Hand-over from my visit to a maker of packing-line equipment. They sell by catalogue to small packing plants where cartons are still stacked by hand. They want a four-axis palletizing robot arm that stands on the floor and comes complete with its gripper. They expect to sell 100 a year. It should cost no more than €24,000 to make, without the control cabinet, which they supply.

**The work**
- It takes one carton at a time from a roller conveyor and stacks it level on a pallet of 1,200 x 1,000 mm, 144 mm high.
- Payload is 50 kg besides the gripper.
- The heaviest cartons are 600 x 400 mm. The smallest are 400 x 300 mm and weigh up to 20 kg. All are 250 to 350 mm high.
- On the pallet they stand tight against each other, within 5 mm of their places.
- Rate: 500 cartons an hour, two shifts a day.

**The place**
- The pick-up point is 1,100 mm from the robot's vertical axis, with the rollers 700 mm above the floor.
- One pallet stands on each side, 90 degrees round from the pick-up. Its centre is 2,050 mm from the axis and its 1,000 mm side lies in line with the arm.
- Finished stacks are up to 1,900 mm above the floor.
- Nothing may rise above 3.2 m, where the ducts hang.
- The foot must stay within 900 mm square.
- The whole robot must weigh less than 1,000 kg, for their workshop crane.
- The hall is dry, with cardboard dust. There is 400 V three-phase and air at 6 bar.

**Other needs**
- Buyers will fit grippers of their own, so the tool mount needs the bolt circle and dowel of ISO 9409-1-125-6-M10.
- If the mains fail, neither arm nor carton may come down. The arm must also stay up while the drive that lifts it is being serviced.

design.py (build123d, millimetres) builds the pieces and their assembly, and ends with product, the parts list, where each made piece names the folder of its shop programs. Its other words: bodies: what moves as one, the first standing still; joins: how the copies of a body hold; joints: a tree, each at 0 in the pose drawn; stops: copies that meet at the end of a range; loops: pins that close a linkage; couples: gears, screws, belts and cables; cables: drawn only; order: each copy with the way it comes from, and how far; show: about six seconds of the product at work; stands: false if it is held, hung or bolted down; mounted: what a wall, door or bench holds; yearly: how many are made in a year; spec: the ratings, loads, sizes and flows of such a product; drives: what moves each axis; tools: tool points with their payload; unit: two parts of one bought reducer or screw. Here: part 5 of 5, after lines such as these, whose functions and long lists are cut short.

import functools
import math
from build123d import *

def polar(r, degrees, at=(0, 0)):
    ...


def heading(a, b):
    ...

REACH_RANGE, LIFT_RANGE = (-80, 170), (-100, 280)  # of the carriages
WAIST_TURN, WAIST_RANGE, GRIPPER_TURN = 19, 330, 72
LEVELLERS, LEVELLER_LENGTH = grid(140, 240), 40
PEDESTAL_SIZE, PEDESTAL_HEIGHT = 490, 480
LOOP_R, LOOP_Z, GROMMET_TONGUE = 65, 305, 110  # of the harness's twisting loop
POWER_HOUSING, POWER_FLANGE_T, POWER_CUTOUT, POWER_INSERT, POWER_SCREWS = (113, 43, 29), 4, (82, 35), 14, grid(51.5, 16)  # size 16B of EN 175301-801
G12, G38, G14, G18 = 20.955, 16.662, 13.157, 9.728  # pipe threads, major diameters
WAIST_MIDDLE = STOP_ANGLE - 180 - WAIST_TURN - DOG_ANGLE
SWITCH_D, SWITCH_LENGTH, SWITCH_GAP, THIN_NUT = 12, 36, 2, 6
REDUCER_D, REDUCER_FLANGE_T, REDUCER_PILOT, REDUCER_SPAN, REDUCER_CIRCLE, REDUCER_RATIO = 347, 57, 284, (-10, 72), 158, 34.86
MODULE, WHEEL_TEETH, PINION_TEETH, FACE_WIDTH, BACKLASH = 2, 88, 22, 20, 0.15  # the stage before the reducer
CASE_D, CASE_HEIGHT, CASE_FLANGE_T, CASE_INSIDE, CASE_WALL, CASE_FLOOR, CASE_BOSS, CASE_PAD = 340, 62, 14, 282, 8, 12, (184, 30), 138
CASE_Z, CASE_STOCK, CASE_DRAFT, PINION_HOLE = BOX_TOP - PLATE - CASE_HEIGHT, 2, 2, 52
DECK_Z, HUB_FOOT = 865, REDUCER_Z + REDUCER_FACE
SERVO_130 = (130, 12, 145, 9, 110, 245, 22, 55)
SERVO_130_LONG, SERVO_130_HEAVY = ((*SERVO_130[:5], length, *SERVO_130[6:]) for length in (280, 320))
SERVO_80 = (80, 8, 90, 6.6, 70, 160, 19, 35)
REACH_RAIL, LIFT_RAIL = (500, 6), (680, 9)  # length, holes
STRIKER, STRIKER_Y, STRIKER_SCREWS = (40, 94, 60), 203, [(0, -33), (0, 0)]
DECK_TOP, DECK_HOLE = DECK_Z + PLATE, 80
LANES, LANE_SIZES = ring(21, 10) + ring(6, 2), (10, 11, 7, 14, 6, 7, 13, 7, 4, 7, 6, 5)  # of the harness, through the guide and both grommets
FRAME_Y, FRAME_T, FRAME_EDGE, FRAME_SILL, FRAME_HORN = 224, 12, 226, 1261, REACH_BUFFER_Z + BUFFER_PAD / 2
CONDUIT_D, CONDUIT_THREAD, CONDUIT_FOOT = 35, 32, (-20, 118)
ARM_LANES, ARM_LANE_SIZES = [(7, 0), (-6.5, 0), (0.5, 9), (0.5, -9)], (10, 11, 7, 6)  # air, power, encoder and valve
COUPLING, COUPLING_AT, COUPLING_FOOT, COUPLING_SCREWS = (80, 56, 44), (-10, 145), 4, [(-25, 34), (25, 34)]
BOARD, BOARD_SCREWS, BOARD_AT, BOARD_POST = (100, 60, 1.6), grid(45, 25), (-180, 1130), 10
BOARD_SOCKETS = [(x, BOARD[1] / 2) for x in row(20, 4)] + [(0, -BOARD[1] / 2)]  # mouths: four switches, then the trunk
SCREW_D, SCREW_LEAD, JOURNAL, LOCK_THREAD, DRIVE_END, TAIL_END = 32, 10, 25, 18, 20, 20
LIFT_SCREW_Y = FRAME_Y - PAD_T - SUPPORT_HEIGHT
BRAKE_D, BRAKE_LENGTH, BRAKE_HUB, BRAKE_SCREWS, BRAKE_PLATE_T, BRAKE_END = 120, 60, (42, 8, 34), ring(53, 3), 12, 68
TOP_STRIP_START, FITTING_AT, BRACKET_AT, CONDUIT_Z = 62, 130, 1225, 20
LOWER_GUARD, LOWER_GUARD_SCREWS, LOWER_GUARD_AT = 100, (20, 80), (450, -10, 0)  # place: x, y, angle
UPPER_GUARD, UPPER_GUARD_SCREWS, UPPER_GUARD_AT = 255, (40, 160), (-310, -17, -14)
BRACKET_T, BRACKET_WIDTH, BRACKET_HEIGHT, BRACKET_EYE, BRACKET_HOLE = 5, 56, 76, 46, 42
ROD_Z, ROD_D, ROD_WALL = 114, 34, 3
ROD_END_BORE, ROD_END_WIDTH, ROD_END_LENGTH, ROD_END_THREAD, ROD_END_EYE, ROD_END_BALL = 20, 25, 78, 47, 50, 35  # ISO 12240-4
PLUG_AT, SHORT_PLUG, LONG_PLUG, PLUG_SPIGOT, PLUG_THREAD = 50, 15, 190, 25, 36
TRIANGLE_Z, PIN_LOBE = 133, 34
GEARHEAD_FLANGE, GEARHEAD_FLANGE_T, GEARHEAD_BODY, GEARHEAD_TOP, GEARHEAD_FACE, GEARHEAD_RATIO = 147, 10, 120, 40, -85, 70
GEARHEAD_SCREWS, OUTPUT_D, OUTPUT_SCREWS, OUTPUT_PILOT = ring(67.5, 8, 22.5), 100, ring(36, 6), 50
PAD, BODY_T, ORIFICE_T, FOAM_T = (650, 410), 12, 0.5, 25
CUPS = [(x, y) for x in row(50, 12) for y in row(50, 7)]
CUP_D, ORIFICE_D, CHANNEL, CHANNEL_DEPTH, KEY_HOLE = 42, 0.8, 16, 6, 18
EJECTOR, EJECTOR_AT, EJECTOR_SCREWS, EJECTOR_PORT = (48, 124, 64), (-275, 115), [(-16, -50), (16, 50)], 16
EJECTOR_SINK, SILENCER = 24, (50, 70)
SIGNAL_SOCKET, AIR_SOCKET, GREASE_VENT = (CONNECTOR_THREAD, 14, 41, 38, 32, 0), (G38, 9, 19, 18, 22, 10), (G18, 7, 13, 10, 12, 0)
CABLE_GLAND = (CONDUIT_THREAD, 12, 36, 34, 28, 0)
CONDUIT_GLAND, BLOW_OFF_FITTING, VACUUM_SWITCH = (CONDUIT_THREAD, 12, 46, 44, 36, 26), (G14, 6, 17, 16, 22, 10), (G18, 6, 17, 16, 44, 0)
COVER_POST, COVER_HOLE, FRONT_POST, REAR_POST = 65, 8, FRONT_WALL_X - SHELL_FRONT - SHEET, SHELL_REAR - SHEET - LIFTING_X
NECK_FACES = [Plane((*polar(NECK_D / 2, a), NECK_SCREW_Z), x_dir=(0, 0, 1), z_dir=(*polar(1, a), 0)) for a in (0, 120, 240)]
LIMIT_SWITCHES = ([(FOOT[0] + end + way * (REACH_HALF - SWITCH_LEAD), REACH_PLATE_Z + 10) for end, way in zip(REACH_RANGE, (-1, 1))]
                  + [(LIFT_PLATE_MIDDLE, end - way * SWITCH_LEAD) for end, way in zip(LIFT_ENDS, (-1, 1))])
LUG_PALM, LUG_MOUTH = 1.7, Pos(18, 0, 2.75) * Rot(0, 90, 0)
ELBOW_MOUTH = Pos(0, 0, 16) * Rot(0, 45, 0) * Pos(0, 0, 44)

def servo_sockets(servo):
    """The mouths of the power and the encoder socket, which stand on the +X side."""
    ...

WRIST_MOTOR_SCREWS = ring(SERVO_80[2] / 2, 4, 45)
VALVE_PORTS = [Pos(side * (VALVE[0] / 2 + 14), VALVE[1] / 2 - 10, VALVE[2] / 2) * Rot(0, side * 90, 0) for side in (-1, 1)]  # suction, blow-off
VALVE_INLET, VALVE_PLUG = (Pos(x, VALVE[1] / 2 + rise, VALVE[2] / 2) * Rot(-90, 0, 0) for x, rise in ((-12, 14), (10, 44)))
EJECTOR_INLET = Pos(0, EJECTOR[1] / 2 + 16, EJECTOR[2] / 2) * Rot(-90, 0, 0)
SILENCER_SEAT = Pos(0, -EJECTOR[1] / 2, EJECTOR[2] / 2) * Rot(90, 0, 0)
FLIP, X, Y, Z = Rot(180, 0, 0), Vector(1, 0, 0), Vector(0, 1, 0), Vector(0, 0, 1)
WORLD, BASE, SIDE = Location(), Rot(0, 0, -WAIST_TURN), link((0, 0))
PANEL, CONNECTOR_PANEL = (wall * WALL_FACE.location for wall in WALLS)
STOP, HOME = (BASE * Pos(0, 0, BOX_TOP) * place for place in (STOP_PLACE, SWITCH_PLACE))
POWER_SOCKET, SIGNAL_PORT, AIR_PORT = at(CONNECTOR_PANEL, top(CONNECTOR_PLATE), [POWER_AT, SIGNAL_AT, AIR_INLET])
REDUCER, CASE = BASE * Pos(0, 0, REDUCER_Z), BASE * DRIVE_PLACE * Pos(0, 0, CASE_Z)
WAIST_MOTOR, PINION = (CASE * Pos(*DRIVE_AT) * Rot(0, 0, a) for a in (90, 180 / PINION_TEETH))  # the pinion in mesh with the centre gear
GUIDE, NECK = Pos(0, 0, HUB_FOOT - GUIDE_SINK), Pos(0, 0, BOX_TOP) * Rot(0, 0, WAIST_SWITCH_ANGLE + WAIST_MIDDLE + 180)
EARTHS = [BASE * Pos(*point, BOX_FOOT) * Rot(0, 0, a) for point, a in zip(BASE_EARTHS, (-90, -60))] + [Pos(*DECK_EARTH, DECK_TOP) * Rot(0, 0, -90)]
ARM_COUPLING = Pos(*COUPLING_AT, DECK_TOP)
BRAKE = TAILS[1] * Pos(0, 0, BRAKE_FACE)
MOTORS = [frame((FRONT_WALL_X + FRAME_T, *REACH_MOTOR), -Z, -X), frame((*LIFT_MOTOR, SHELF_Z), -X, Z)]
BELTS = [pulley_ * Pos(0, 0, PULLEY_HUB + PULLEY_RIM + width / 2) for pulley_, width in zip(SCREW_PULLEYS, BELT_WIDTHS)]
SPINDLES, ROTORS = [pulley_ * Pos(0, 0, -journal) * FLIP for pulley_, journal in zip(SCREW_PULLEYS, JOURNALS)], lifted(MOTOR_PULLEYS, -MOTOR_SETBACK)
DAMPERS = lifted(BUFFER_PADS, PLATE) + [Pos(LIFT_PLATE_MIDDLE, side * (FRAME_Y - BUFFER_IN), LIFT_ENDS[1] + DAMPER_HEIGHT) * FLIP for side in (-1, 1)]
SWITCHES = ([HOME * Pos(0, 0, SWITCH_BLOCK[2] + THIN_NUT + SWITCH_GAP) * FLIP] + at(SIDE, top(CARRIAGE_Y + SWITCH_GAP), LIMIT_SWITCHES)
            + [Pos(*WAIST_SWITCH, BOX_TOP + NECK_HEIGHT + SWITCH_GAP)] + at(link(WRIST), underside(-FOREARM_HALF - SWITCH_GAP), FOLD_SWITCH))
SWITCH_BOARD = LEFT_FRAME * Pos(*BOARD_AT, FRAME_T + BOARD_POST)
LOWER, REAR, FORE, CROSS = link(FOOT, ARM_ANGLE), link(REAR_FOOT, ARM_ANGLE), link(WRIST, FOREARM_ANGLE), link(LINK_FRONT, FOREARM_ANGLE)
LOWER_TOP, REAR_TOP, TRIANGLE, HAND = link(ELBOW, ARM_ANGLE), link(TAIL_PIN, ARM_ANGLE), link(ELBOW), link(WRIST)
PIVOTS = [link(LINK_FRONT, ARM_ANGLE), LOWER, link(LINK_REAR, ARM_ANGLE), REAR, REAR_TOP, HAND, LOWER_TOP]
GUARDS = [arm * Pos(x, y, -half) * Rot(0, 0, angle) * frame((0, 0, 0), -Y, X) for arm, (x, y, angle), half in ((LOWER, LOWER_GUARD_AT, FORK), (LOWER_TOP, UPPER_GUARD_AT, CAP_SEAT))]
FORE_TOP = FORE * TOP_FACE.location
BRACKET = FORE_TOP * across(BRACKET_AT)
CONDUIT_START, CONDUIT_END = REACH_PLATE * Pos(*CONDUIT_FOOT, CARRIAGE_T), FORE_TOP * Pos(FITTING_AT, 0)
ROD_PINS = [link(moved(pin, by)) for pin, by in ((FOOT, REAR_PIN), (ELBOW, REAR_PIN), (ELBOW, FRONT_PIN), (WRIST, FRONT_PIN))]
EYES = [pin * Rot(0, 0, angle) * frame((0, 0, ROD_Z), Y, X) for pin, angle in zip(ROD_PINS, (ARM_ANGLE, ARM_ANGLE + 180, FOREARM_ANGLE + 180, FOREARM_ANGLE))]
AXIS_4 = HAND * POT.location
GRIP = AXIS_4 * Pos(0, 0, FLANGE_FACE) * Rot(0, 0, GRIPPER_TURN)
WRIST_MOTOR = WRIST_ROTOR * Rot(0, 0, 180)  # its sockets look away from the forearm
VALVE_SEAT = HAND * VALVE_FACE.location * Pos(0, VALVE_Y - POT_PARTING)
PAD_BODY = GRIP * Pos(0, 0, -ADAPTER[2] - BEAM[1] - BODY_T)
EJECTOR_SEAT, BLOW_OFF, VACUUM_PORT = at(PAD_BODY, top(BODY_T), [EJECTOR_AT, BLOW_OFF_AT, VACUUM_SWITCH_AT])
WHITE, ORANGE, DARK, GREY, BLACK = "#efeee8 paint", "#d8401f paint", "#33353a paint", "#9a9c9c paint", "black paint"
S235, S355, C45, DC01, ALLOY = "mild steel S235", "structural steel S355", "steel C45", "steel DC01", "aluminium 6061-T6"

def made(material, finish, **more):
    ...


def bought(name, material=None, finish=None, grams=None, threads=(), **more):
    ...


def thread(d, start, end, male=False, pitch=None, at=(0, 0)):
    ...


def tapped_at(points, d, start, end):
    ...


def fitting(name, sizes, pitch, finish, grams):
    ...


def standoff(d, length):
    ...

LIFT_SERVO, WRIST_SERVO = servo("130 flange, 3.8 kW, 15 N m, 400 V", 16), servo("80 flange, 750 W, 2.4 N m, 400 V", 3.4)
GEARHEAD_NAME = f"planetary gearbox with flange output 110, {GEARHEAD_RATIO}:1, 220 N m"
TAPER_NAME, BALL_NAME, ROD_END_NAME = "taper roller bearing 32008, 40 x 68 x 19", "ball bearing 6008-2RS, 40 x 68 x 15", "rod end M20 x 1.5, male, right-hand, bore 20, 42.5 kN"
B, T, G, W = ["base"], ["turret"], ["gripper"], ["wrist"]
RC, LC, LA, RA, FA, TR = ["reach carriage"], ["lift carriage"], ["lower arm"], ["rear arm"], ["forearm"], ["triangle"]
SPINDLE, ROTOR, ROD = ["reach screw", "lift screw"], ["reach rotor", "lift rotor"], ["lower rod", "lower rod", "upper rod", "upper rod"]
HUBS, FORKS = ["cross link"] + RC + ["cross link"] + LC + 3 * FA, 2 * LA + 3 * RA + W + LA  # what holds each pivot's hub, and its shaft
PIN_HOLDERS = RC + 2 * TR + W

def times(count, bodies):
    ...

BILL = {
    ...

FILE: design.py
    "Elbow cap": (LA, made(C45, "blackened steel")),
    "Cap screw": (times(4, times(2, FORKS)[:-1]), bought("ISO10642 M6x20")),
    "Shaft screw": (times(2, FORKS), bought("ISO10642 M12x40")),
    "Lower arm tube": (LA, made(S355, WHITE)),
    "Lower arm cap": (LA, made(S235, WHITE)),
    "Foot cap": (LA, made(S235, WHITE)),
    "Foot cheek": (2 * LA, made(S355, WHITE)),
    "Elbow cheek": (2 * LA, made(S355, WHITE)),
    "Rear arm tube": (RA, made(S355, WHITE)),
    "Rear arm cap": (2 * RA, made(S235, WHITE)),
    "Rear cheek": (2 * RA, made(S355, WHITE)),
    "Tail cheek": (2 * RA, made(S355, WHITE)),
    "Link plate": (2 * ["cross link"], made(S355, WHITE)),
    "Forearm side": (2 * FA, made(S355, WHITE)),
    "Forearm top": (FA, made(S355, WHITE)),
    "Forearm bottom": (FA, made(S355, WHITE)),
    "Lower guard": (LA, made(DC01, GREY)),
    "Upper guard": (LA, made(DC01, GREY)),
    "Guard screw": (4 * LA, bought("ISO7380 M5x8")),
    "Conduit bracket": (FA, made(S355, WHITE)),
    "Conduit grommet": (FA, bought("rubber grommet for a 42 mm hole, 42 x 35, 5 mm panel", "rubber", "black rubber", 8, flexible=True)),
    "Conduit gland": (RC, bought("conduit fitting M32 x 1.5, straight, for 35 mm conduit", "PA6", "black plastic", 35, [thread(CONDUIT_THREAD, 0, -CONDUIT_GLAND[1], True, 1.5)])),
    "Cable gland": (RC, bought("multi-cable gland M32 x 1.5 with a split four-hole insert", "PA6", "black plastic", 32, [thread(CONDUIT_THREAD, 0, -CABLE_GLAND[1], True, 1.5)])),
    "Conduit elbow": (FA, bought("conduit fitting M32 x 1.5, 45 degrees, swivelling, for 35 mm conduit", "PA6", "black plastic", 55, [thread(CONDUIT_THREAD, 0, -CONDUIT_GLAND[1], True, 1.5)])),
    "Elbow sleeve": (LA, made(C45, "blackened steel")),
    "Triangle boss": (TR, made(S355, ORANGE)),
    "Triangle plate": (TR, made(S235, ORANGE)),
    "Triangle bearing outer ring": (2 * TR, bought(BALL_NAME, "bearing steel 100Cr6", "ground steel", 120)),
    "Triangle bearing inner ring": (2 * LA, bought(BALL_NAME, "bearing steel 100Cr6", "ground steel", 75)),
    "Bearing spacer": (LA, made(C45, "blackened steel")),
    "Triangle cap": (LA, made(C45, "blackened steel")),
    "Rod pin": (PIN_HOLDERS[:3], made(C45, "blackened steel")),
    "Rod stud": (W, made(C45, "zinc steel")),
    "Pin screw": (times(3, PIN_HOLDERS), bought("ISO10642 M5x16")),
    "Pin circlip": (PIN_HOLDERS, bought("shaft circlip DIN 471 20 x 1.2, groove 19 x 1.3", "spring steel", "blackened spring steel", 1.3)),
    "Rod end": (ROD, bought(ROD_END_NAME, "zinc steel", "zinc steel", 246, [thread(ROD_END_BORE, -ROD_END_LENGTH, ROD_END_THREAD - ROD_END_LENGTH, True, 1.5)])),
    "Rod end ball": (PIN_HOLDERS, bought(ROD_END_NAME, "bearing steel", "chrome", 94)),
    "Rod nut": (ROD, bought("ISO4035 M20x1.5")),
    "Rod plug": (ROD[:3], made(S355, ORANGE, threads=[thread(ROD_END_BORE, 0, SHORT_PLUG + PLUG_SPIGOT, pitch=1.5)])),
    "Rod shank": (ROD[3:], made(S355, WHITE, threads=[thread(ROD_END_BORE, 0, PLUG_THREAD, pitch=1.5)])),
    "Lower rod tube": (ROD[:1], made(S355, ORANGE)),
    "Upper rod tube": (ROD[3:], made(S355, ORANGE)),
    "Wrist body": (W, made("aluminium A356", WHITE)),
    "Wrist gearhead": (W, bought(GEARHEAD_NAME, "steel", GREY, 3600, tapped_at(WRIST_MOTOR_SCREWS, 6, GEARHEAD_TOP, GEARHEAD_TOP - 15))),
    "Wrist gearhead input": (["wrist rotor"], bought(GEARHEAD_NAME, "steel", "bright steel", 200)),
    "Wrist gearhead output": (G, bought(GEARHEAD_NAME, "steel", "bright steel", 2200, tapped_at(OUTPUT_SCREWS, 8, GEARHEAD_FACE, GEARHEAD_FACE + 18))),
    "Gearhead screw": (8 * W, bought("ISO4762 M6x25")),
    "Wrist motor": (W, WRIST_SERVO[0]),
    "Wrist rotor": (["wrist rotor"], WRIST_SERVO[1]),
    "Wrist motor screw": (4 * W, bought("ISO4762 M6x20")),
    "Wrist guard": (W, made(DC01, WHITE)),
    "Wrist guard screw": (4 * W, bought("ISO7380 M5x10")),
    "Valve": (W, bought("double 3/2 pneumatic solenoid valve, suction normally open, blow-off normally shut, 10 mm push-in ports, 24 V DC, 2 x 3 W", "aluminium", "#e4e4e0 paint", 420)),
    "Valve screw": (2 * W, bought("ISO4762 M5x35")),
    "Tool flange": (G, made(ALLOY, WHITE)),
    "Flange screw": (6 * G, bought("ISO4762 M8x30")),
    "Flange dowel": (G, bought("ISO2338 10x24")),
    "Gripper adapter": (G, made(ALLOY, BLACK)),
    "Beam dowel": (G, bought("ISO2338 8x24")),
    "Adapter screw": (6 * G, bought("ISO10642 M10x30")),
    "Gripper beam": (2 * G, made("aluminium 6063-T6", BLACK)),
    "Beam plug": (4 * G, bought("tube end plug for tube 60 x 40 x 4", "LDPE", "black plastic", 12)),
    "Gripper body": (G, made(ALLOY, "aluminium")),
    "Beam sleeve": (8 * G, made(ALLOY, "aluminium")),
    "Beam screw": (4 * G, bought("ISO4762 M8x70")),
    "Beam bolt": (4 * G, bought("ISO4762 M8x80")),
    "Orifice plate": (G, made("aluminium 5052-H32", "aluminium")),
    "Foam pad": (G, made("foam", "black foam")),
    "Ejector": (G, bought("multi-stage vacuum ejector, 700 l/min at 6 bar, with non-return valve and base seal", "aluminium", "aluminium", 780,
                          [{"male": False, "d": G12, "pitch": 1.814, "from": [0, -EJECTOR[1] / 2, EJECTOR[2] / 2], "to": [0, 14 - EJECTOR[1] / 2, EJECTOR[2] / 2]}])),
    "Ejector screw": (2 * G, bought("ISO4762 M5x50")),
    "Silencer": (G, bought("through-flow silencer G1/2", "PP", "black plastic", 45, [thread(G12, 0, -12, True, 1.814)])),
    "Blow-off fitting": (G, fitting("push-in pneumatic fitting G1/4, 10 mm tube, straight, 10 bar", BLOW_OFF_FITTING, 1.337, "nickel", 29)),
    "Vacuum switch": (G, fitting("vacuum switch G1/8, PNP, 24 V, 20 mA", VACUUM_SWITCH, 0.907, "black plastic", 30)),
    "Front post": (2 * T, standoff(6, FRONT_POST)),
    "Panel post": (2 * T, standoff(6, REAR_POST)),
    "Front panel": (T, made(DC01, WHITE)),
    "Rear panel": (T, made(DC01, WHITE)),
    "Panel screw": (8 * T, bought("ISO7380 M6x12")),
    "Cover post": (8 * T, standoff(6, COVER_POST)),
    "Left cover": (T, made("ABS", "#efeee8 plastic", inside="#3c3e40 plastic")),
    "Right cover": (T, made("ABS", "#efeee8 plastic", inside="#3c3e40 plastic")),
    "Cover washer": (8 * T, bought("large washer ISO7093 M6, 6.4 x 18 x 1.6", "zinc steel", WHITE, 2.8)),
    "Cover screw": (8 * T, bought("ISO7380 M6x16", finish=WHITE)),
}


def copies(name, first=1, last=None):
    return [f"{name}-{k}" for k in range(first, (last or len(BILL[name][0])) + 1)]


def one(name, k=1):
    return [f"{name}-{k}"]


def joined(how, these, those):
    """Each of these with each of those."""
    return [[a, b, how] for a in these for b in those]


def paired(how, these, those):
    return [[a, b, how] for a, b in zip(these, those)]


def spot(place, *point):
    return [round(v, 3) for v in (place * Pos(*point)).position] if point else [round(v, 3) for v in place.position]


def way(place, *direction):
    """A direction of that frame, its z if none is given."""
    return [round(v, 6) for v in (place * Pos(*(direction or (0, 0, 1)))).position - place.position]


def put(names, origin=None, travel=100):
    return {"put": names, "from": list(origin), "travel": travel} if origin is not None else {"put": names}


def steer(names, *moves):
    """Straight moves from the place outward."""
    return {"put": names, "path": [list(move) for move in moves]}


def group(name, *steps):
    return {"group": name, "steps": list(steps)}


LEFT, RIGHT = -Y, Y


def bearings(n):
    """Into the hub of pivot n, from each side: a bearing, then its seal."""
    return [step for k, side in ((2 * n - 1, RIGHT), (2 * n, LEFT)) for step in (put(one("Bearing cup", k) + one("Bearing cone", k), side, 60), put(one("Shaft seal", k), side, 40))]


def cap_on(k, cap_name, side):
    return [put(cap_name, side, 60), put(copies("Cap screw", 4 * k - 3, 4 * k), side, 40)]


def pinned(n):
    """Closes pivot n once its hub lies in its fork."""
    caps = copies("Pivot cap") + copies("Wrist cap")
    return [*cap_on(2 * n - 1, [caps[2 * n - 2]], RIGHT), put(one("Pivot shaft", n), LEFT, 180), put(one("Preload shim", n), LEFT, 30), *cap_on(2 * n, [caps[2 * n - 1]], LEFT),
            put(one("Shaft screw", 2 * n - 1), RIGHT, 60), put(one("Shaft screw", 2 * n), LEFT, 60)]


def screw_set(k, name, support_, toward):
    """A ball screw into its carriage's bracket, and its fixed support; toward is the way to the drive end."""
    return [put([f"{name} screw-1", f"{name} nut-1"], toward, 600), put(copies("Ball nut screw", 6 * k - 5, 6 * k), toward, 40),
            put([f"{support_} support-1", f"{support_} bearing-1"], toward, 150), put(one("Lock nut", k), toward, 70)]


def tail_on(k, toward):
    return [put(one("Floating support", k) + one("Floating bearing", k), toward, 80), put(one("Screw circlip", k), toward, 60)]


def from_both_sides(name, travel):
    half = len(BILL[name][0]) // 2
    return [put(copies(name, 1, half), LEFT, travel), put(copies(name, half + 1), RIGHT, travel)]


def motor_on(k, name, *moves):
    """Its screws lie in its flange as it comes in."""
    out, four = Vector(way(MOTORS[k - 1])), (4 * k - 3, 4 * k)
    return [group(f"{name} motor", put([f"{name} motor-1", f"{name} rotor-1"]), put(copies("Motor screw", *four), -out, 320)), steer([f"@{name} motor"], -out * 58, *moves),
            put(copies("Motor washer", *four), out, 30), put(copies("Motor nut", *four), out, 30)]


def belt_on(k, name, *pulleys):
    """The belt goes on together with both pulleys, and is then tensioned by sliding the motor."""
    out, side = way(BELTS[k - 1]), way(BELTS[k - 1], 1, 0, 0)
    laid = {"put": one(name), "in_place": "wound"}  # it is endless, and is laid round the loose pulleys
    return [put(one("Screw key", k), side, 15), group(f"belt {k}", put([f"{wheel}-1" for wheel in pulleys]), laid), put([f"@belt {k}"], out, 50),
            steer(one("Pulley screw", k) + one("Pulley screw", k + 2), way(BELTS[k - 1], 10, 0, 0), *([-200 * Z], [65 * LEFT, 200 * Z])[k - 1])]


def rod(k, tube, ends):
    along = Vector(way(EYES[k - 1]))
    return [put(one(tube)), put(ends[0], -along, 60), put(ends[1], along, 60)] + [step for n, side in ((k, -along), (k + 1, along)) for step in (
        group(f"rod end {n}", put(one("Rod end", n) + one("Rod end ball", n)), put(one("Rod nut", n), -side, 60)), put([f"@rod end {n}"], side, 60))]


TO_THE_WELL = [Vector(spot(BASE, 0, -100, 0)), -100 * Z]
ARM_UP, FORE_OUT = Vector(way(LOWER, 1, 0, 0)), Vector(way(FORE, 0, 1, 0))
# Each weldment is painted before bought parts go into it. Both slides are built on the bench, trued in the turret, and only then dowelled.
# Screws in tapped holes are set with medium-strength thread-locker, except those of covers, panels and earth leads.
ORDER = [
    group("pedestal", put(one("Floor plate")), put(copies("Leg"), Z), put(copies("Stretcher"), Z, 150), put(one("Pedestal top"), Z), put(copies("Base dowel"), Z, 40),
          *[step for k, (_, y) in enumerate(LEVELLERS, 1) for step in (
              group(f"leveller {k}", put(one("Levelling bolt", k)), put(one("Levelling nut", k), -Z, 40)), steer([f"@leveller {k}"], 30 * Z, spot(BASE, 0, y / 2, 0)))]),
    put(copies("Anchor")), put(["@pedestal"], Z), put(copies("Anchor washer"), Z, 50), put(copies("Anchor nut"), Z, 50),
    put(one("Pedestal grommet"), Z, 40),
    group("gear case", put(one("Gear case")), put(copies("Case dowel"), Z, 30), put(["Centre bearing outer ring-1", "Centre bearing inner ring-1"], Z, 60), put(one("Guide seal"), -Z, 30),
          put(["Grease nipple-1", "Grease vent-1"], -Z, 30)),
    group("waist motor", put(["Waist motor-1", "Waist rotor-1"]), put(one("Pinion"), Z, 60), put(one("Pinion retainer"), Z, 20), put(one("Pinion screw"), Z, 30)),
    group("base", put(one("Base flange")), put(one("Base wall"), Z), put(one("Base wall", 2), Z, 200), put(one("Base top"), Z), put(one("Stop block"), Z),
          steer(copies("Earth lug", 1, 2), 20 * Z, *TO_THE_WELL), steer(copies("Earth screw", 1, 2), 20 * Z, *TO_THE_WELL), put(["@gear case"], -Z, 250), put(copies("Case screw"), -Z, 220),
          put(["Waist reducer-1", "Waist reducer input-1", "Waist reducer output-1"], Z, 150), put(copies("Reducer screw"), Z, 120), put(one("Harness guide"), Z, 200), put(copies("Guide screw"), Z, 30),
          put(["@waist motor"], -Z, 220), put(copies("Waist motor screw"), -Z, 360), put(one("Neck"), Z, 120), *[put(one("Neck screw", k), way(NECK * face.location), 8) for k, face in enumerate(NECK_FACES, 1)]),
    put(["@base"], Z, 260), put(copies("Base washer"), Z, 20), put(copies("Base bolt"), Z, 60),
    put(one("Waist buffer"), way(STOP, 0, -1, 0), 20), put(one("Waist buffer", 2), way(STOP, 0, 1, 0), 20),
    put(one("Switch block"), Z), put(copies("Switch block screw"), Z, 50), put(one("Proximity switch"), Z, 50), put(one("Switch nut"), Z, 20),
    put(one("Waist hub"), Z, 140), put(copies("Deck dowel"), Z, 40),
    group("turret", put(one("Deck")), put(["Middle wall-1", "Rear wall-1"], Z), put(one("Side frame"), LEFT), put(one("Side frame", 2), RIGHT), put(copies("Buffer pad"), Z, 80), *from_both_sides("Lock bush", 30),
          put(one("Frame rib"), RIGHT), put(one("Motor shelf"), -X), put(one("Stop dog"), -Z), put(copies("Dog screw"), Z, 70)),
    put(["@turret"], Z, 180), put(copies("Hub screw"), Z, 140), put(one("Harness grommet"), Z, 40), put(one("Earth lug", 3), Z, 20), put(one("Earth screw", 3), Z, 30),
    put(one("Proximity switch", 6), Z, 50), put(one("Switch nut", 6), Z, 30), put(one("Arm coupling"), Z, 50), put(copies("Coupling screw"), Z, 60),
    group("reach carriage", put(one("Reach plate")), put(copies("Reach lug"), Z), put(one("Reach nut bracket"), -Z), put(one("Pivot hub", 2), LEFT, 140), put(one("Rod anchor"), Z),
          put(one("Cable gland"), -Z, 30), *bearings(2), *screw_set(1, "Reach", "Fixed", -X)),
    group("reach slide", put(one("Reach bed")), put(copies("Reach rail"), Z, 50), put(copies("Rail screw", 1, 2 * REACH_RAIL[1]), Z, 60),
          put(["Runner block-1", "Runner block-3"], X, 420), put(["Runner block-2", "Runner block-4"], X, 310), put(["@reach carriage"], X, 600),
          put(copies("Runner screw", 1, 16), Z, 50), put(copies("Support screw"), -Z)),
    put(["@reach slide"], -X, 600), *tail_on(1, X), put(copies("Tail screw"), X, 60), put(copies("Tail washer"), -X, 20), put(copies("Tail nut"), -X, 20),
    group("reach drive", put(one("Front wall")), put(copies("Lifting lug"), -X), *motor_on(1, "Reach")),
    steer(["@reach drive"], -20 * X, -10 * Z, -290 * X), put(copies("Front wall screw"), -X, 60), put(copies("Eye bolt", 3), Z, 50), *belt_on(1, "Belt", "Screw pulley", "Motor pulley"),

    group("lift column", put(one("Lift column")), put(copies("Lift rail"), -X, 50), put(copies("Rail screw", 2 * REACH_RAIL[1] + 1), -X, 60),
          put(["Runner block-5", "Runner block-7"], Z, 620), put(["Runner block-6", "Runner block-8"], Z, 460)),
    put(["@lift column"], X, 120), *from_both_sides("Frame screw", 40), *from_both_sides("Frame dowel", 40),
    group("rear arm", put(one("Rear arm tube")), put(one("Rear arm cap"), -ARM_UP), put(one("Rear arm cap", 2), ARM_UP), put(["Rear cheek-1", "Tail cheek-1"], LEFT), put(["Rear cheek-2", "Tail cheek-2"], RIGHT)),
    group("lift carriage", put(one("Lift plate")), put(copies("Lift lug"), -X), put(one("Lift nut bracket"), -X), put(one("Pivot hub", 4), LEFT, 140), *bearings(4),
          put(["@rear arm"], ARM_UP, 150), *pinned(4), *screw_set(2, "Lift", "Thrust", Z), *tail_on(2, -Z),
          put(one("Brake plate"), -Z, 60), put(copies("Brake plate screw"), Z, 45), put(one("Screw key", 3), way(BELTS[1], 1, 0, 0), 15)),
    put(["@lift carriage"], Z, 800), steer(copies("Runner screw", 17, 24), -40 * X, 800 * Z), steer(copies("Runner screw", 25), -40 * X, 100 * LEFT, 800 * Z),
    steer(copies("Support pad"), -115 * X, 115 * LEFT, 800 * Z), steer(copies("Pad screw"), 340 * LEFT, 800 * Z), put(copies("Thrust dowel"), RIGHT, 50),
    group("screw brake", put(["Screw brake-1", "Screw brake hub-1"]), put(copies("Brake screw"), -Z, 80)), steer(["@screw brake"], -50 * Z, (-10, -LIFT_SCREW_Y, 0), 80 * Z, 350 * X),
    group("cross link", put(["Pivot hub-1", "Pivot hub-3"]), put(one("Link plate"), LEFT), put(one("Link plate", 2), RIGHT), *bearings(1), *bearings(3)),
    group("lower arm", put(one("Lower arm tube")), put(one("Lower arm cap"), ARM_UP), put(one("Foot cap"), -ARM_UP),
          put(["Foot cheek-1", "Elbow cheek-1"], LEFT), put(["Foot cheek-2", "Elbow cheek-2"], RIGHT), put(["@cross link"], X, 200), *pinned(1)),
    steer(["@lower arm"], (-60, 0, 30), (-300, 0, 200)), *pinned(2), *pinned(3), put(one("Conduit gland"), Z, 30),
    group("forearm", put(copies("Pivot hub", 5)), put(one("Forearm bottom"), -FORE_OUT), put(one("Forearm top"), FORE_OUT), put(one("Forearm side"), LEFT), put(one("Forearm side", 2), RIGHT),
          put(one("Conduit bracket"), way(FORE_TOP)), *bearings(5), *bearings(6), *bearings(7), put(one("Conduit elbow"), way(FORE_TOP), 30), put(one("Conduit grommet"), way(FORE_TOP, 1, 0, 0), 20)),
    put(["@forearm"], ARM_UP, 200), *pinned(5), *cap_on(13, one("Elbow cap"), RIGHT), put(one("Elbow shaft"), LEFT, 250), put(one("Shaft screw", 13), RIGHT, 60), put(one("Elbow sleeve"), LEFT, 120),
    *motor_on(2, "Lift", 200 * RIGHT), *belt_on(2, "Wide belt", "Wide screw pulley", "Wide motor pulley"),
    put(copies("Buffer block"), Z, 60), *from_both_sides("Buffer block screw", 40), put(copies("Lifting horn"), X, 50), put(copies("Horn screw"), X, 80), put(copies("Eye bolt", 1, 2), Z, 50),
    *[put(one("Carriage buffer", k), way(place), 25) for k, place in enumerate(DAMPERS, 1)], *from_both_sides("Striker", 120), put(copies("Striker screw"), Z),
    put(copies("Proximity switch", 2, 5), LEFT, 50), put(copies("Switch nut", 2, 5), LEFT, 40),
    *from_both_sides("Lock spacer", 30), *from_both_sides("Lock bolt", 60),
    put(copies("Board post"), LEFT, 20), put(one("Switch board"), LEFT, 30), put(copies("Board screw"), LEFT, 20),
    group("wrist", put(one("Wrist body")), put(["Wrist gearhead-1", "Wrist gearhead input-1", "Wrist gearhead output-1"], -Z, 140), put(copies("Gearhead screw"), -Z, 50),
          put(["Wrist motor-1", "Wrist rotor-1"], Z, 200), put(copies("Wrist motor screw"), Z, 40), put(one("Wrist guard"), Z), put(copies("Wrist guard screw"), Z, 30),
          put(one("Valve"), way(VALVE_SEAT)), put(copies("Valve screw"), way(VALVE_SEAT), 50), put(one("Rod stud"), LEFT, 30), put(copies("Pin screw", 10), LEFT, 30),
          put(one("Tool flange"), -Z, 40), put(copies("Flange screw"), -Z, 90), put(one("Flange dowel"), -Z, 30)),
    put(["@wrist"], -X, 200), *pinned(6), put(one("Proximity switch", 7), RIGHT, 50), put(one("Switch nut", 7), RIGHT, 30),
    group("triangle", put(one("Triangle boss")), put(one("Triangle plate"), LEFT, 40), put(["Triangle bearing outer ring-1", "Triangle bearing inner ring-1"], RIGHT, 40), put(one("Bearing spacer"), LEFT, 60),
          put(["Triangle bearing outer ring-2", "Triangle bearing inner ring-2"], LEFT, 40)),
    group("lower rod", *rod(1, "Lower rod tube", (one("Rod plug"), one("Rod plug", 2)))), group("upper rod", *rod(3, "Upper rod tube", (one("Rod plug", 3), one("Rod shank")))),
    put(["@upper rod"], LEFT, 60), put(one("Pin circlip", 4), LEFT, 20), put(["@triangle"], LEFT, 80),
    put(one("Preload shim", 7), LEFT, 30), put(one("Triangle cap"), LEFT, 30), put(one("Shaft screw", 14), LEFT, 60),
    put(["@lower rod"], ARM_UP, 200), put(copies("Rod pin"), LEFT, 70), put(copies("Pin screw", 1, 9), LEFT, 30), put(copies("Pin circlip", 1, 3), RIGHT, 6),
    put(one("Lower guard") + one("Upper guard"), RIGHT), put(copies("Guard screw"), RIGHT, 30),
    put(one("Gripper adapter"), -Z, 30), put(copies("Adapter screw"), -Z, 50), put(one("Beam dowel"), -Z, 30),
    group("pad", put(one("Gripper body")), put(copies("Beam sleeve"), Z), put(copies("Gripper beam"), Z), put(copies("Beam screw"), Z, 90),
          put(["Beam plug-1", "Beam plug-3"], way(GRIP, -1, 0, 0), 30), put(["Beam plug-2", "Beam plug-4"], way(GRIP, 1, 0, 0), 30),
          put(one("Ejector"), Z), put(copies("Ejector screw"), Z, 90), put(one("Silencer"), way(GRIP, 0, -1, 0), 30), put(["Blow-off fitting-1", "Vacuum switch-1"], Z, 30),
          put(one("Orifice plate"), -Z), put(one("Foam pad"), -Z)),
    put(["@pad"], -Z), put(copies("Beam bolt"), -Z, 130),
    group("sockets", put(one("Connector plate")), put(["Power socket-1", "Signal socket-1", "Air inlet-1"], way(CONNECTOR_PANEL), 30), put(copies("Socket screw"), way(CONNECTOR_PANEL), 40)),
    put(["@sockets"], way(CONNECTOR_PANEL), 50), put(copies("Connector plate screw"), way(CONNECTOR_PANEL), 30), put(one("Base panel"), way(PANEL), 50), put(copies("Base panel screw"), way(PANEL), 30),
    put(copies("Front post"), -X, 30), put(copies("Panel post"), X, 30), put(one("Front panel"), -X, 300), put(one("Rear panel"), X, 200),
    put(copies("Panel screw", 1, 2), -X, 30), put(copies("Panel screw", 3, 4), X, 30), steer(copies("Panel screw", 5, 6), -30 * Z, -300 * X), put(copies("Panel screw", 7), -Z, 30),
    put(copies("Cover post", 1, 4), LEFT, 30), put(copies("Cover post", 5), RIGHT, 30), put(one("Left cover"), LEFT, 200), put(one("Right cover"), RIGHT, 200),
    put(copies("Cover washer", 1, 4), LEFT, 20), put(copies("Cover washer", 5), RIGHT, 20), put(copies("Cover screw", 1, 4), LEFT, 30), put(copies("Cover screw", 5), RIGHT, 30),
]

JOINS = [
    *joined("weld", copies("Leg"), ["Floor plate-1", "Pedestal top-1"]), *paired("weld", 2 * copies("Stretcher"), copies("Leg") + copies("Leg", 2) + one("Leg")), *joined("weld", copies("Stretcher"), one("Pedestal top")),
    *joined("weld", copies("Base wall"), ["Base flange-1", "Base top-1"]), ["Base wall-1", "Base wall-2", "weld"], ["Stop block-1", "Base top-1", "weld"],
    *joined("press", copies("Base dowel") + one("Pedestal grommet"), one("Pedestal top")), *joined("press", copies("Deck dowel"), one("Waist hub")),
    *joined("press", copies("Case dowel") + one("Guide seal"), one("Gear case")),
    *joined("weld", copies("Side frame"), ["Deck-1", "Middle wall-1", "Rear wall-1"]), *joined("weld", ["Middle wall-1", "Rear wall-1"], one("Deck")),
    *paired("weld", copies("Buffer pad"), 2 * copies("Side frame") + 2 * one("Rear wall")), *joined("weld", copies("Lifting lug"), one("Front wall")),
    *joined("weld", ["Motor shelf-1", "Frame rib-1"], one("Side frame", 2)), ["Frame rib-1", "Motor shelf-1", "weld"],
    *paired("weld", copies("Lock bush"), copies("Side frame")),
    *paired("press", copies("Frame dowel"), 2 * times(2, ["Reach bed-1", "Lift column-1"])), *joined("press", copies("Thrust dowel"), one("Side frame", 2)),
    *joined("weld", copies("Reach lug"), ["Reach plate-1", "Pivot hub-2"]), *joined("weld", ["Reach nut bracket-1", "Rod anchor-1"], one("Reach plate")),
    *joined("weld", copies("Lift lug"), ["Lift plate-1", "Pivot hub-4"]), ["Lift nut bracket-1", "Lift plate-1", "weld"],
    *joined("weld", copies("Foot cheek") + copies("Elbow cheek") + one("Lower arm cap") + one("Foot cap"), one("Lower arm tube")),
    *joined("weld", copies("Rear cheek") + copies("Tail cheek") + copies("Rear arm cap"), one("Rear arm tube")),
    *joined("weld", copies("Link plate"), ["Pivot hub-1", "Pivot hub-3"]), *joined("weld", copies("Forearm side"), copies("Pivot hub", 5) + ["Forearm top-1", "Forearm bottom-1"]),
    ["Conduit bracket-1", "Forearm top-1", "weld"], ["Triangle plate-1", "Triangle boss-1", "weld"],
    *joined("weld", copies("Rod plug", 1, 2), one("Lower rod tube")), *joined("weld", ["Rod plug-3", "Rod shank-1"], one("Upper rod tube")),
    *paired("press", copies("Bearing cup") + copies("Shaft seal"), 2 * times(2, copies("Pivot hub"))), *joined("press", copies("Triangle bearing outer ring"), one("Triangle boss")),
    *paired("snap", copies("Screw circlip") + copies("Pin circlip"), ["Reach screw-1", "Lift screw-1"] + copies("Rod pin") + one("Rod stud")),
    ["Flange dowel-1", "Tool flange-1", "press"], ["Beam dowel-1", "Gripper adapter-1", "press"],
    *paired("press", copies("Beam plug"), times(2, copies("Gripper beam"))), *joined("glue", ["Gripper body-1", "Foam pad-1"], one("Orifice plate")),
    ["Harness grommet-1", "Deck-1", "press"], ["Conduit grommet-1", "Conduit bracket-1", "snap"],
]


def hinge(name, on_, moves, place, **more):
    return {"name": name, "type": "hinge", "on": on_, "moves": moves, "at": spot(place), "axis": way(place), **more}


def slide(name, place, axis, travel):
    return {"name": name, "type": "slide", "on": "turret", "moves": f"{name} carriage", "at": spot(place), "axis": list(axis), "range": list(travel)}


JOINTS = [
    hinge("waist", "base", "turret", Pos(0, 0, HUB_FOOT), range=[WAIST_MIDDLE - WAIST_RANGE / 2, WAIST_MIDDLE + WAIST_RANGE / 2]),
    slide("reach", LOWER, X, REACH_RANGE), slide("lift", REAR, Z, LIFT_RANGE),
    hinge("foot", "reach carriage", "lower arm", LOWER), hinge("rear foot", "lift carriage", "rear arm", REAR),
    hinge("elbow", "lower arm", "forearm", LOWER_TOP), hinge("cross link", "lower arm", "cross link", CROSS), hinge("triangle", "lower arm", "triangle", TRIANGLE * Pos(0, 0, TRIANGLE_Z)),
    hinge("wrist pivot", "forearm", "wrist", HAND), hinge("lower rod", "triangle", "lower rod", ROD_PINS[1] * Pos(0, 0, ROD_Z)), hinge("upper rod", "triangle", "upper rod", ROD_PINS[2] * Pos(0, 0, ROD_Z)),
    hinge("wrist", "wrist", "gripper", AXIS_4 * Pos(0, 0, GEARHEAD_FACE), range=[-180 - GRIPPER_TURN, 180 - GRIPPER_TURN]),
    hinge("centre gear", "base", "centre gear", CASE * Pos(0, 0, CASE_BOSS[1])), hinge("waist rotor", "base", "waist rotor", WAIST_MOTOR), hinge("wrist rotor", "wrist", "wrist rotor", AXIS_4),
    *[hinge(name, "turret", name, place) for name, place in zip(SPINDLE + ROTOR, SPINDLES + [rotor * FLIP for rotor in ROTORS])],
]


def run(body, place, *points):
    return [(body, Vector(spot(place, *point))) for point in points]


def plug(body, place, lead=30):
    """A cable's end in a socket, and the straight piece in front of it."""
    return run(body, place, (0, 0, 0), (0, 0, lead))


def cable(d, finish, *runs):
    points = [point for part in runs for point in part]
    ways = [(b - a).normalized() for (_, a), (_, b) in zip(points, points[1:])]
    return {"d": d, "finish": finish, "through": [[body, [round(v, 1) for v in point], [round(v, 3) for v in (came + goes).normalized()]]
                                                  for (body, point), came, goes in zip(points, ways[:1] + ways, ways + ways[-1:])]}


POWER, SIGNAL, AIR, EARTH = "black rubber", "#26282c rubber", "#e8e8e2 plastic", "green-yellow rubber"
POWER_IN, SIGNAL_IN, AIR_IN = (port * Pos(0, 0, -depth) * FLIP for port, depth in ((POWER_SOCKET, POWER_INSERT), (SIGNAL_PORT, SIGNAL_SOCKET[1]), (AIR_PORT, AIR_SOCKET[1])))
COUPLING_PORTS = [(-13, 32), (13, 32), (13, 13), (-13, 13)]  # y, z


def waist_loop(lane):
    """Down from the pedestal's grommet, round, and up the waist's axis to the deck's: 0.92 m hang free, and twist 180 degrees a metre at most."""
    x, y = LANES[lane]
    return (run("base", BASE * Pos(x, 2 * LOOP_R - y), *[(0, 0, z) for z in (PEDESTAL_HEIGHT + 25, PEDESTAL_HEIGHT + 4, LOOP_Z + 30)])
            + run("base", BASE * Pos(x, LOOP_R, LOOP_Z), *[(0, *polar(LOOP_R - y, -a)) for a in range(0, 181, 30)])
            + run("base", BASE * Pos(x, y), (0, 0, LOOP_Z + 30), (0, 0, CASE_Z)) + run("turret", Pos(x, y), *[(0, 0, z) for z in (DECK_Z - 30, DECK_Z, DECK_TOP + 4)]))


def trunk(socket, pin, lane, *onward):
    """From a pin of one of the base's sockets, through the loop, and on over the deck."""
    x, y = LANES[lane]
    return plug("base", socket * Pos(*pin), 20) + waist_loop(lane) + run("turret", WORLD, (x, y, DECK_TOP + 22), *onward)


def coupling_port(k, side):
    return plug("turret", ARM_COUPLING * Pos(side * COUPLING[0] / 2, *COUPLING_PORTS[k]) * Rot(0, side * 90, 0), 20)


def up_the_arm(k):
    """The slack loop from the coupling on the deck to the conduit's gland on the reach carriage."""
    x, y = ARM_LANES[k]
    return (coupling_port(k, -1) + run("turret", Pos(1.6 * x, 1.6 * y, 1.6 * x), (-150, 138, 922), (-205, 125, 985))
            + run("reach carriage", CONDUIT_START * Pos(x, y), (-55, 0, -205), (-12, 0, -135), (0, 0, -85), (0, 0, -58), (0, 0, 0)))


CONDUIT_WAY = (plug("reach carriage", CONDUIT_START * Pos(0, 0, CONDUIT_GLAND[4]), 40) + run("lower arm", LOWER, (200, 20, -110), (380, -8, -105))
               + run("lower arm", GUARDS[0], (0, 21, -5), (0, 21, LOWER_GUARD + 10), (0, 21, 290)) + run("lower arm", GUARDS[1], *[(0, 21, z) for z in (-10, UPPER_GUARD / 2, UPPER_GUARD + 10, UPPER_GUARD + 100)])
               + run("forearm", FORE, (1550, 160, -95), (1400, 190, -35)) + run("forearm", BRACKET, (0, BRACKET_EYE, 25), (0, BRACKET_EYE, -25))
               + run("forearm", FORE, (942, 150, 50), (633, 146, 60), (375, 172, 45), (235, 168, CONDUIT_Z)) + plug("forearm", CONDUIT_END * ELBOW_MOUTH, 25)[::-1])


def to_the_wrist(k):
    """From the deck to the forearm's tip, side by side in the conduit."""
    aside, across_ = ARM_LANES[k]
    ways = [b - a for (_, a), (_, b) in zip(CONDUIT_WAY, CONDUIT_WAY[1:])]
    inside = [(body, point + aside * Y.cross(goes).normalized() + across_ * Y) for (body, point), goes in zip(CONDUIT_WAY, ways + ways[-1:])]
    return up_the_arm(k) + inside + off_the_arm(k)


def off_the_arm(k):
    """Out of the conduit's elbow, and through the gap at the forearm's tip."""
    x, y = [(0, 6), (0, -6), (8, 0), (-9, 0)][k]
    return run("forearm", CONDUIT_END, (x, y, 0), (x, y, -16), (-40, 2 * y + x + 10, -54), (-79, 3 * y + x + CONDUIT_Z, -16), (-82, 3 * y + x + CONDUIT_Z, 20))


def motor_leads(body, motor, servo_, k):
    return plug(body, motor * servo_sockets(servo_)[k])[::-1]


OUTSIDE, PAST_STRIKER = FRAME_Y + FRAME_T + 15, STRIKER_Y + STRIKER[1] / 2 + 20
BOARD_PLUGS = [SWITCH_BOARD * Pos(x, y, BOARD[2] + 3.6) * Rot(-math.copysign(90, y), 0, 0) for x, y in BOARD_SOCKETS]

# Supply. The cabinet, which is left out, holds the isolator, four servo drives, the 24 V supply and the two-channel safety controller.
# Its stop buttons and the gate take the drives' torque off and drop the brakes; the vacuum stays on, as its valve is open without current.
# So does the fold switch, an axis that isn't on its braking ramp when its slow-down switch changes, and a lift motor that loses its load (a broken belt).
#   400 V three-phase from each drive, through the power socket (16 A a pin), 4 cores with earth and a 24 V pair for the brake:
#     waist 3.8 kW, 9 A, 14 A peak and lift 3.8 kW, 9 A, 13 A peak (2.5 mm2); reach 2.6 kW, 6 A, 13 A peak (1.5 mm2); wrist 750 W, 2 A, 4 A peak (1 mm2)
#   24 V, 6 A from the brake supply, switched by the drives' brake outputs: three motor brakes of 0.9 A, one of 0.5 A, and the lift screw's of 1.5 A
#     (4 x 6 + 2 = 26 of the power socket's 32 pins)
#   5 V, 0.2 A from each drive to its encoder, through the signal socket, in a shielded cable of 8 cores, two of them for the motor's thermal protector
#   24 V, 1 A from the controller, through the signal socket: the switch board with the carriages' four switches (4 inputs), the waist's home and
#     slow-down switches (2 inputs), the valve's two coils (2 outputs, 0.13 A each), the vacuum switch and the fold switch (2 inputs)
#     (4 x 8 + 6 + 3 + 3 + 6 = 50 of the signal socket's 55 pins)
#   Protective earth, 6 mm2, from the power socket's earth contact to a screw of its own on the base, and from a second one to the deck
#   Air at 6 bar from the inlet to the valve, and on to the ejector and the blow-off port
# The wrist's three cables and its air tube are plugged in on the deck; their modules unclip and pass the glands one at a time.
# From the reach carriage to the forearm's tip they lie inside the black conduit.
CABLES = [
    cable(5, EARTH, plug("base", POWER_IN * Pos(-34, 0), 20), run("base", BASE, (70, 155, 565), (70, 145, 520)), plug("base", EARTHS[0] * LUG_MOUTH, 20)[::-1]),
    cable(6, EARTH, plug("base", EARTHS[1] * LUG_MOUTH, 20), run("base", BASE, (-38, 150, 528), (-24, 126, 530)), waist_loop(4),
          run("turret", WORLD, (*LANES[4], 905), (-50, 5, 935), (-115, -10, 920)), plug("turret", EARTHS[2] * LUG_MOUTH, 20)[::-1]),
    cable(14, POWER, plug("base", POWER_IN * Pos(-22, 0)), run("base", BASE, (90, 100, 570), (125, 0, 490), (125, -90, 430), (90, -148, 420)), motor_leads("base", WAIST_MOTOR, SERVO_130_HEAVY, 0)),
    cable(7, SIGNAL, plug("base", SIGNAL_IN * Pos(0, -10)), run("base", BASE, (0, 110, 598), (75, 40, 540), (100, -40, 430), (90, -120, 350)), motor_leads("base", WAIST_MOTOR, SERVO_130_HEAVY, 1)),
    cable(4, "black rubber", plug("base", SIGNAL_IN * Pos(-8, -8), 15), run("base", BASE, (0, 180, 630), (80, 165, 640), (175, 60, 640), (195, -60, 635)), plug("base", SWITCHES[0] * Pos(0, 0, SWITCH_LENGTH), 25)[::-1]),
    cable(13, POWER, trunk(POWER_IN, (24, 6), 6, (-50, -35, 950), (-105, -80, 935), (-152, -120, 945)), motor_leads("turret", MOTORS[0], SERVO_130, 0)),
    cable(7, SIGNAL, trunk(SIGNAL_IN, (9, -4), 5, (-35, -20, 960), (-60, -70, 960), (-85, -115, 962)), motor_leads("turret", MOTORS[0], SERVO_130, 1)),
    cable(14, POWER, trunk(POWER_IN, (9, -6), 3, (5, 60, 962), (20, 180, 975), (20, OUTSIDE, 1020), (10, PAST_STRIKER, 1150), (-20, PAST_STRIKER, 1330), (-25, 220, 1460)), motor_leads("turret", MOTORS[1], SERVO_130_LONG, 0)),
    cable(7, SIGNAL, trunk(SIGNAL_IN, (-9, 0), 2, (20, 60, 962), (35, 180, 975), (35, OUTSIDE, 1020), (25, PAST_STRIKER, 1150), (-3, PAST_STRIKER, 1330), (0, 215, 1400)), motor_leads("turret", MOTORS[1], SERVO_130_LONG, 1)),
    cable(5, POWER, trunk(POWER_IN, (32, -8), 11, (25, 5, 955), (110, 60, 960), (160, 150, 972)), plug("turret", BRAKE * Pos(0, -BRAKE_D / 2, 45) * Rot(90, 0, 0))[::-1]),
    cable(4, "black rubber", trunk(SIGNAL_IN, (-7, 8), 8, (6, -50, 938), (2, -145, 940)), plug("turret", SWITCHES[5] * Pos(0, 0, SWITCH_LENGTH), 15)[::-1]),
    cable(7, SIGNAL, trunk(SIGNAL_IN, (8, 5), 7, (-12, -60, 955), (-25, -190, 965), (-70, -OUTSIDE, 1000), (-150, -OUTSIDE, 1035)), plug("turret", BOARD_PLUGS[4], 25)[::-1]),
    *[cable(4, "black rubber", plug("turret", socket, 15), run("turret", SIDE * Pos(0, 0, OUTSIDE + 2), *[(*point, 0) for point in way_], (*polar(20, heading(switch, way_[-1]), switch), 0), (*polar(6, heading(switch, way_[-1]), switch), 0)))
      for socket, switch, way_ in zip(BOARD_PLUGS, [LIMIT_SWITCHES[k] for k in (0, 3, 1, 2)], ([(-222, 1205)], [(-150, 1222), (210, 1222), (295, 1330), (300, 1570)], [(-135, 1210), (50, 1208)], [(-115, 1198), (60, 1197), (250, 1150)]))],
    cable(CONDUIT_D, "black plastic", CONDUIT_WAY),
    *[cable(d, finish, trunk(socket, pin, lane, *onward), coupling_port(k, 1)[::-1]) for k, (d, (finish, socket, pin, lane, *onward)) in enumerate(zip(ARM_LANE_SIZES, (
        ("black plastic", AIR_IN, (0, 0), 0, (55, 22, 945), (88, 85, 930)), (POWER, POWER_IN, (-6, 6), 1, (48, 45, 950), (86, 112, 935)),
        (SIGNAL, SIGNAL_IN, (0, 10), 9, (60, 5, 935), (98, 80, 915), (82, 135, 900)), (SIGNAL, SIGNAL_IN, (0, 0), 10, (35, 25, 930), (78, 90, 912)))))],
    cable(10, AIR, to_the_wrist(0), run("wrist", HAND, (-50, 165, 40), (-150, 215, 35), (-235, 195, 35), (-262, 160, 15)), plug("wrist", VALVE_SEAT * VALVE_INLET, 45)[::-1]),
    cable(11, POWER, to_the_wrist(1), run("wrist", HAND, (-45, 165, -5), (-150, 228, -10), (-250, 218, -25), (-268, 165, -18)), motor_leads("wrist", WRIST_MOTOR, SERVO_80, 0)),
    cable(7, SIGNAL, to_the_wrist(2), run("wrist", HAND, (-50, 170, 15), (-150, 225, 10), (-230, 232, 8), (-250, 205, 3)), motor_leads("wrist", WRIST_MOTOR, SERVO_80, 1)),
    cable(6, "grey rubber", to_the_wrist(3), run("wrist", HAND, (-60, 165, -35), (-150, 215, -30), (-235, 190, -45), (-268, 155, -25)), plug("wrist", VALVE_SEAT * VALVE_PLUG, 25)[::-1]),
    cable(4, "#d8d8d4 rubber", plug("wrist", VALVE_SEAT * VALVE_PLUG * Pos(0, -8), 15), run("wrist", HAND, (-245, 135, -30), (-215, 115, -100), (-130, 90, -125), (-65, 75, -122)),
          plug("wrist", SWITCHES[6] * Pos(0, 0, SWITCH_LENGTH), 12)[::-1]),
    # The gripper's two tubes and its lead wrap round the pot for half a turn each way; the blow-off tube and the lead keep their slack in a curl
    cable(10, AIR, plug("wrist", VALVE_SEAT * VALVE_PORTS[0], 40), run("wrist", HAND, (-285, 70, -120)),
          run("gripper", GRIP, (-55, 235, 212), (-50, 318, 110), (-155, 305, 0)), plug("gripper", EJECTOR_SEAT * EJECTOR_INLET, 40)[::-1]),
    cable(10, AIR, plug("wrist", VALVE_SEAT * VALVE_PORTS[1], 40), run("wrist", AXIS_4, *[(*polar(40, 180 + 45 * k, (-70, -150)), 60 - 2.5 * k) for k in range(9)], (-108, -185, 26), (-92, -212, -5)),
          run("gripper", BLOW_OFF, (0, 0, 105)), plug("gripper", BLOW_OFF * Pos(0, 0, BLOW_OFF_FITTING[4]), 40)[::-1]),
    cable(4, "#d8d8d4 rubber", plug("wrist", VALVE_SEAT * VALVE_PLUG * Pos(0, 8), 20), run("wrist", HAND, (-262, 135, -50), (-225, 50, -100), (-215, -75, -112)),
          run("gripper", VACUUM_PORT, (0, -25, 80), (0, 25, 62), (0, 62, 90), (0, 45, 128), (0, 8, 118)), plug("gripper", VACUUM_PORT * Pos(0, 0, VACUUM_SWITCH[4]), 25)[::-1]),
]

product = {
    "name": "Four-axis carton palletizer",
    "yearly": 100,
    "pieces": {name: entry if "bought" in entry else {"folder": name.lower().replace(" ", "_"), **entry} for name, (_, entry) in BILL.items()},
    "bodies": {body: [f"{name}-{k}" for name, (bodies, _) in BILL.items() for k, owner in enumerate(bodies, 1) if owner == body] for body in B + [joint["moves"] for joint in JOINTS]},
    "joins": JOINS,
    "joints": JOINTS,
    "stops": [{"joint": joint, "at": end, "between": [piece, f"Carriage buffer-{2 * k + 1}"]}
              for k, (joint, piece, end) in enumerate([("reach", "Striker-1", end) for end in REACH_RANGE] + [("lift", "Lift plate-1", end) for end in LIFT_RANGE])],
    "loops": [{"between": [a, b], "at": spot(place), "axis": way(place)} for a, b, place in (
        ("forearm", "rear arm", REAR_TOP), ("cross link", "rear arm", PIVOTS[2]), ("lower rod", "reach carriage", ROD_PINS[0] * Pos(0, 0, ROD_Z)), ("upper rod", "wrist", ROD_PINS[3] * Pos(0, 0, ROD_Z)))],
    "couples": [
        {"follows": "centre gear", "drive": "waist", "ratio": REDUCER_RATIO, "between": ["Waist reducer input-1", "Waist reducer output-1"], "unit": True},
        {"follows": "waist rotor", "drive": "centre gear", "ratio": -WHEEL_TEETH / PINION_TEETH, "between": ["Pinion-1", "Waist reducer input-1"]},
        {"follows": "reach screw", "drive": "reach", "ratio": -360 / SCREW_LEAD, "between": ["Reach screw-1", "Reach nut-1"], "unit": True},
        {"follows": "lift screw", "drive": "lift", "ratio": 360 / SCREW_LEAD, "between": ["Lift screw-1", "Lift nut-1"], "unit": True},
        {"follows": "reach rotor", "drive": "reach screw", "between": ["Motor pulley-1", "Screw pulley-1"], "belt": "Belt-1"},
        {"follows": "lift rotor", "drive": "lift screw", "between": ["Wide motor pulley-1", "Wide screw pulley-1"], "belt": "Wide belt-1"},
        {"follows": "wrist rotor", "drive": "wrist", "ratio": GEARHEAD_RATIO, "between": ["Wrist gearhead input-1", "Wrist gearhead output-1"], "unit": True},
    ],
    "drives": [
        {"joint": "waist", "by": ["Waist motor-1", "Waist rotor-1"], "rated": 1650, "peak": 2500, "speed": 120, "brake": True},
        {"joint": "reach", "by": ["Reach motor-1", "Reach rotor-1"], "rated": 7900, "peak": 16000, "speed": 340, "brake": True},
        {"joint": "lift", "by": ["Lift motor-1", "Lift rotor-1"], "rated": 11900, "peak": 16000, "speed": 340, "brake": True},
        {"joint": "wrist", "by": ["Wrist motor-1", "Wrist rotor-1"], "rated": 150, "peak": 200, "speed": 250, "brake": True},
    ],
    "tools": [{"on": "Tool flange-1", "at": spot(GRIP), "payload_kg": 50}],
    "cables": CABLES,
    "order": ORDER,
    "show": [
        {"move": {"waist": 76, "reach": 55, "lift": 110, "wrist": -72}, "seconds": 1.6},
        {"move": {"reach": 50, "lift": 165}, "seconds": 0.6},
        {"move": {"reach": 60, "lift": -30}, "seconds": 0.9},
        {"move": {"waist": -10, "reach": -30, "wrist": 20}, "seconds": 1.5},
        {"move": {"reach": -40, "lift": 50}, "seconds": 0.7},
        {"move": {"waist": 0, "reach": 0, "lift": 0, "wrist": 0}, "seconds": 0.7},
    ],
    "stands": False,
    "mounted": one("Floor plate") + copies("Anchor"),
    "spec": {
        "grams": 750000,
        "flows": [{"of": "air", "bar": 0.6, "in": spot(PAD_BODY, *CUPS[0], BODY_T - CHANNEL_DEPTH - 3), "out": spot(EJECTOR_SEAT * SILENCER_SEAT, 0, 0, SILENCER[1] - 5), "bore": 5}],  # 0.6 bar of vacuum
    },
}
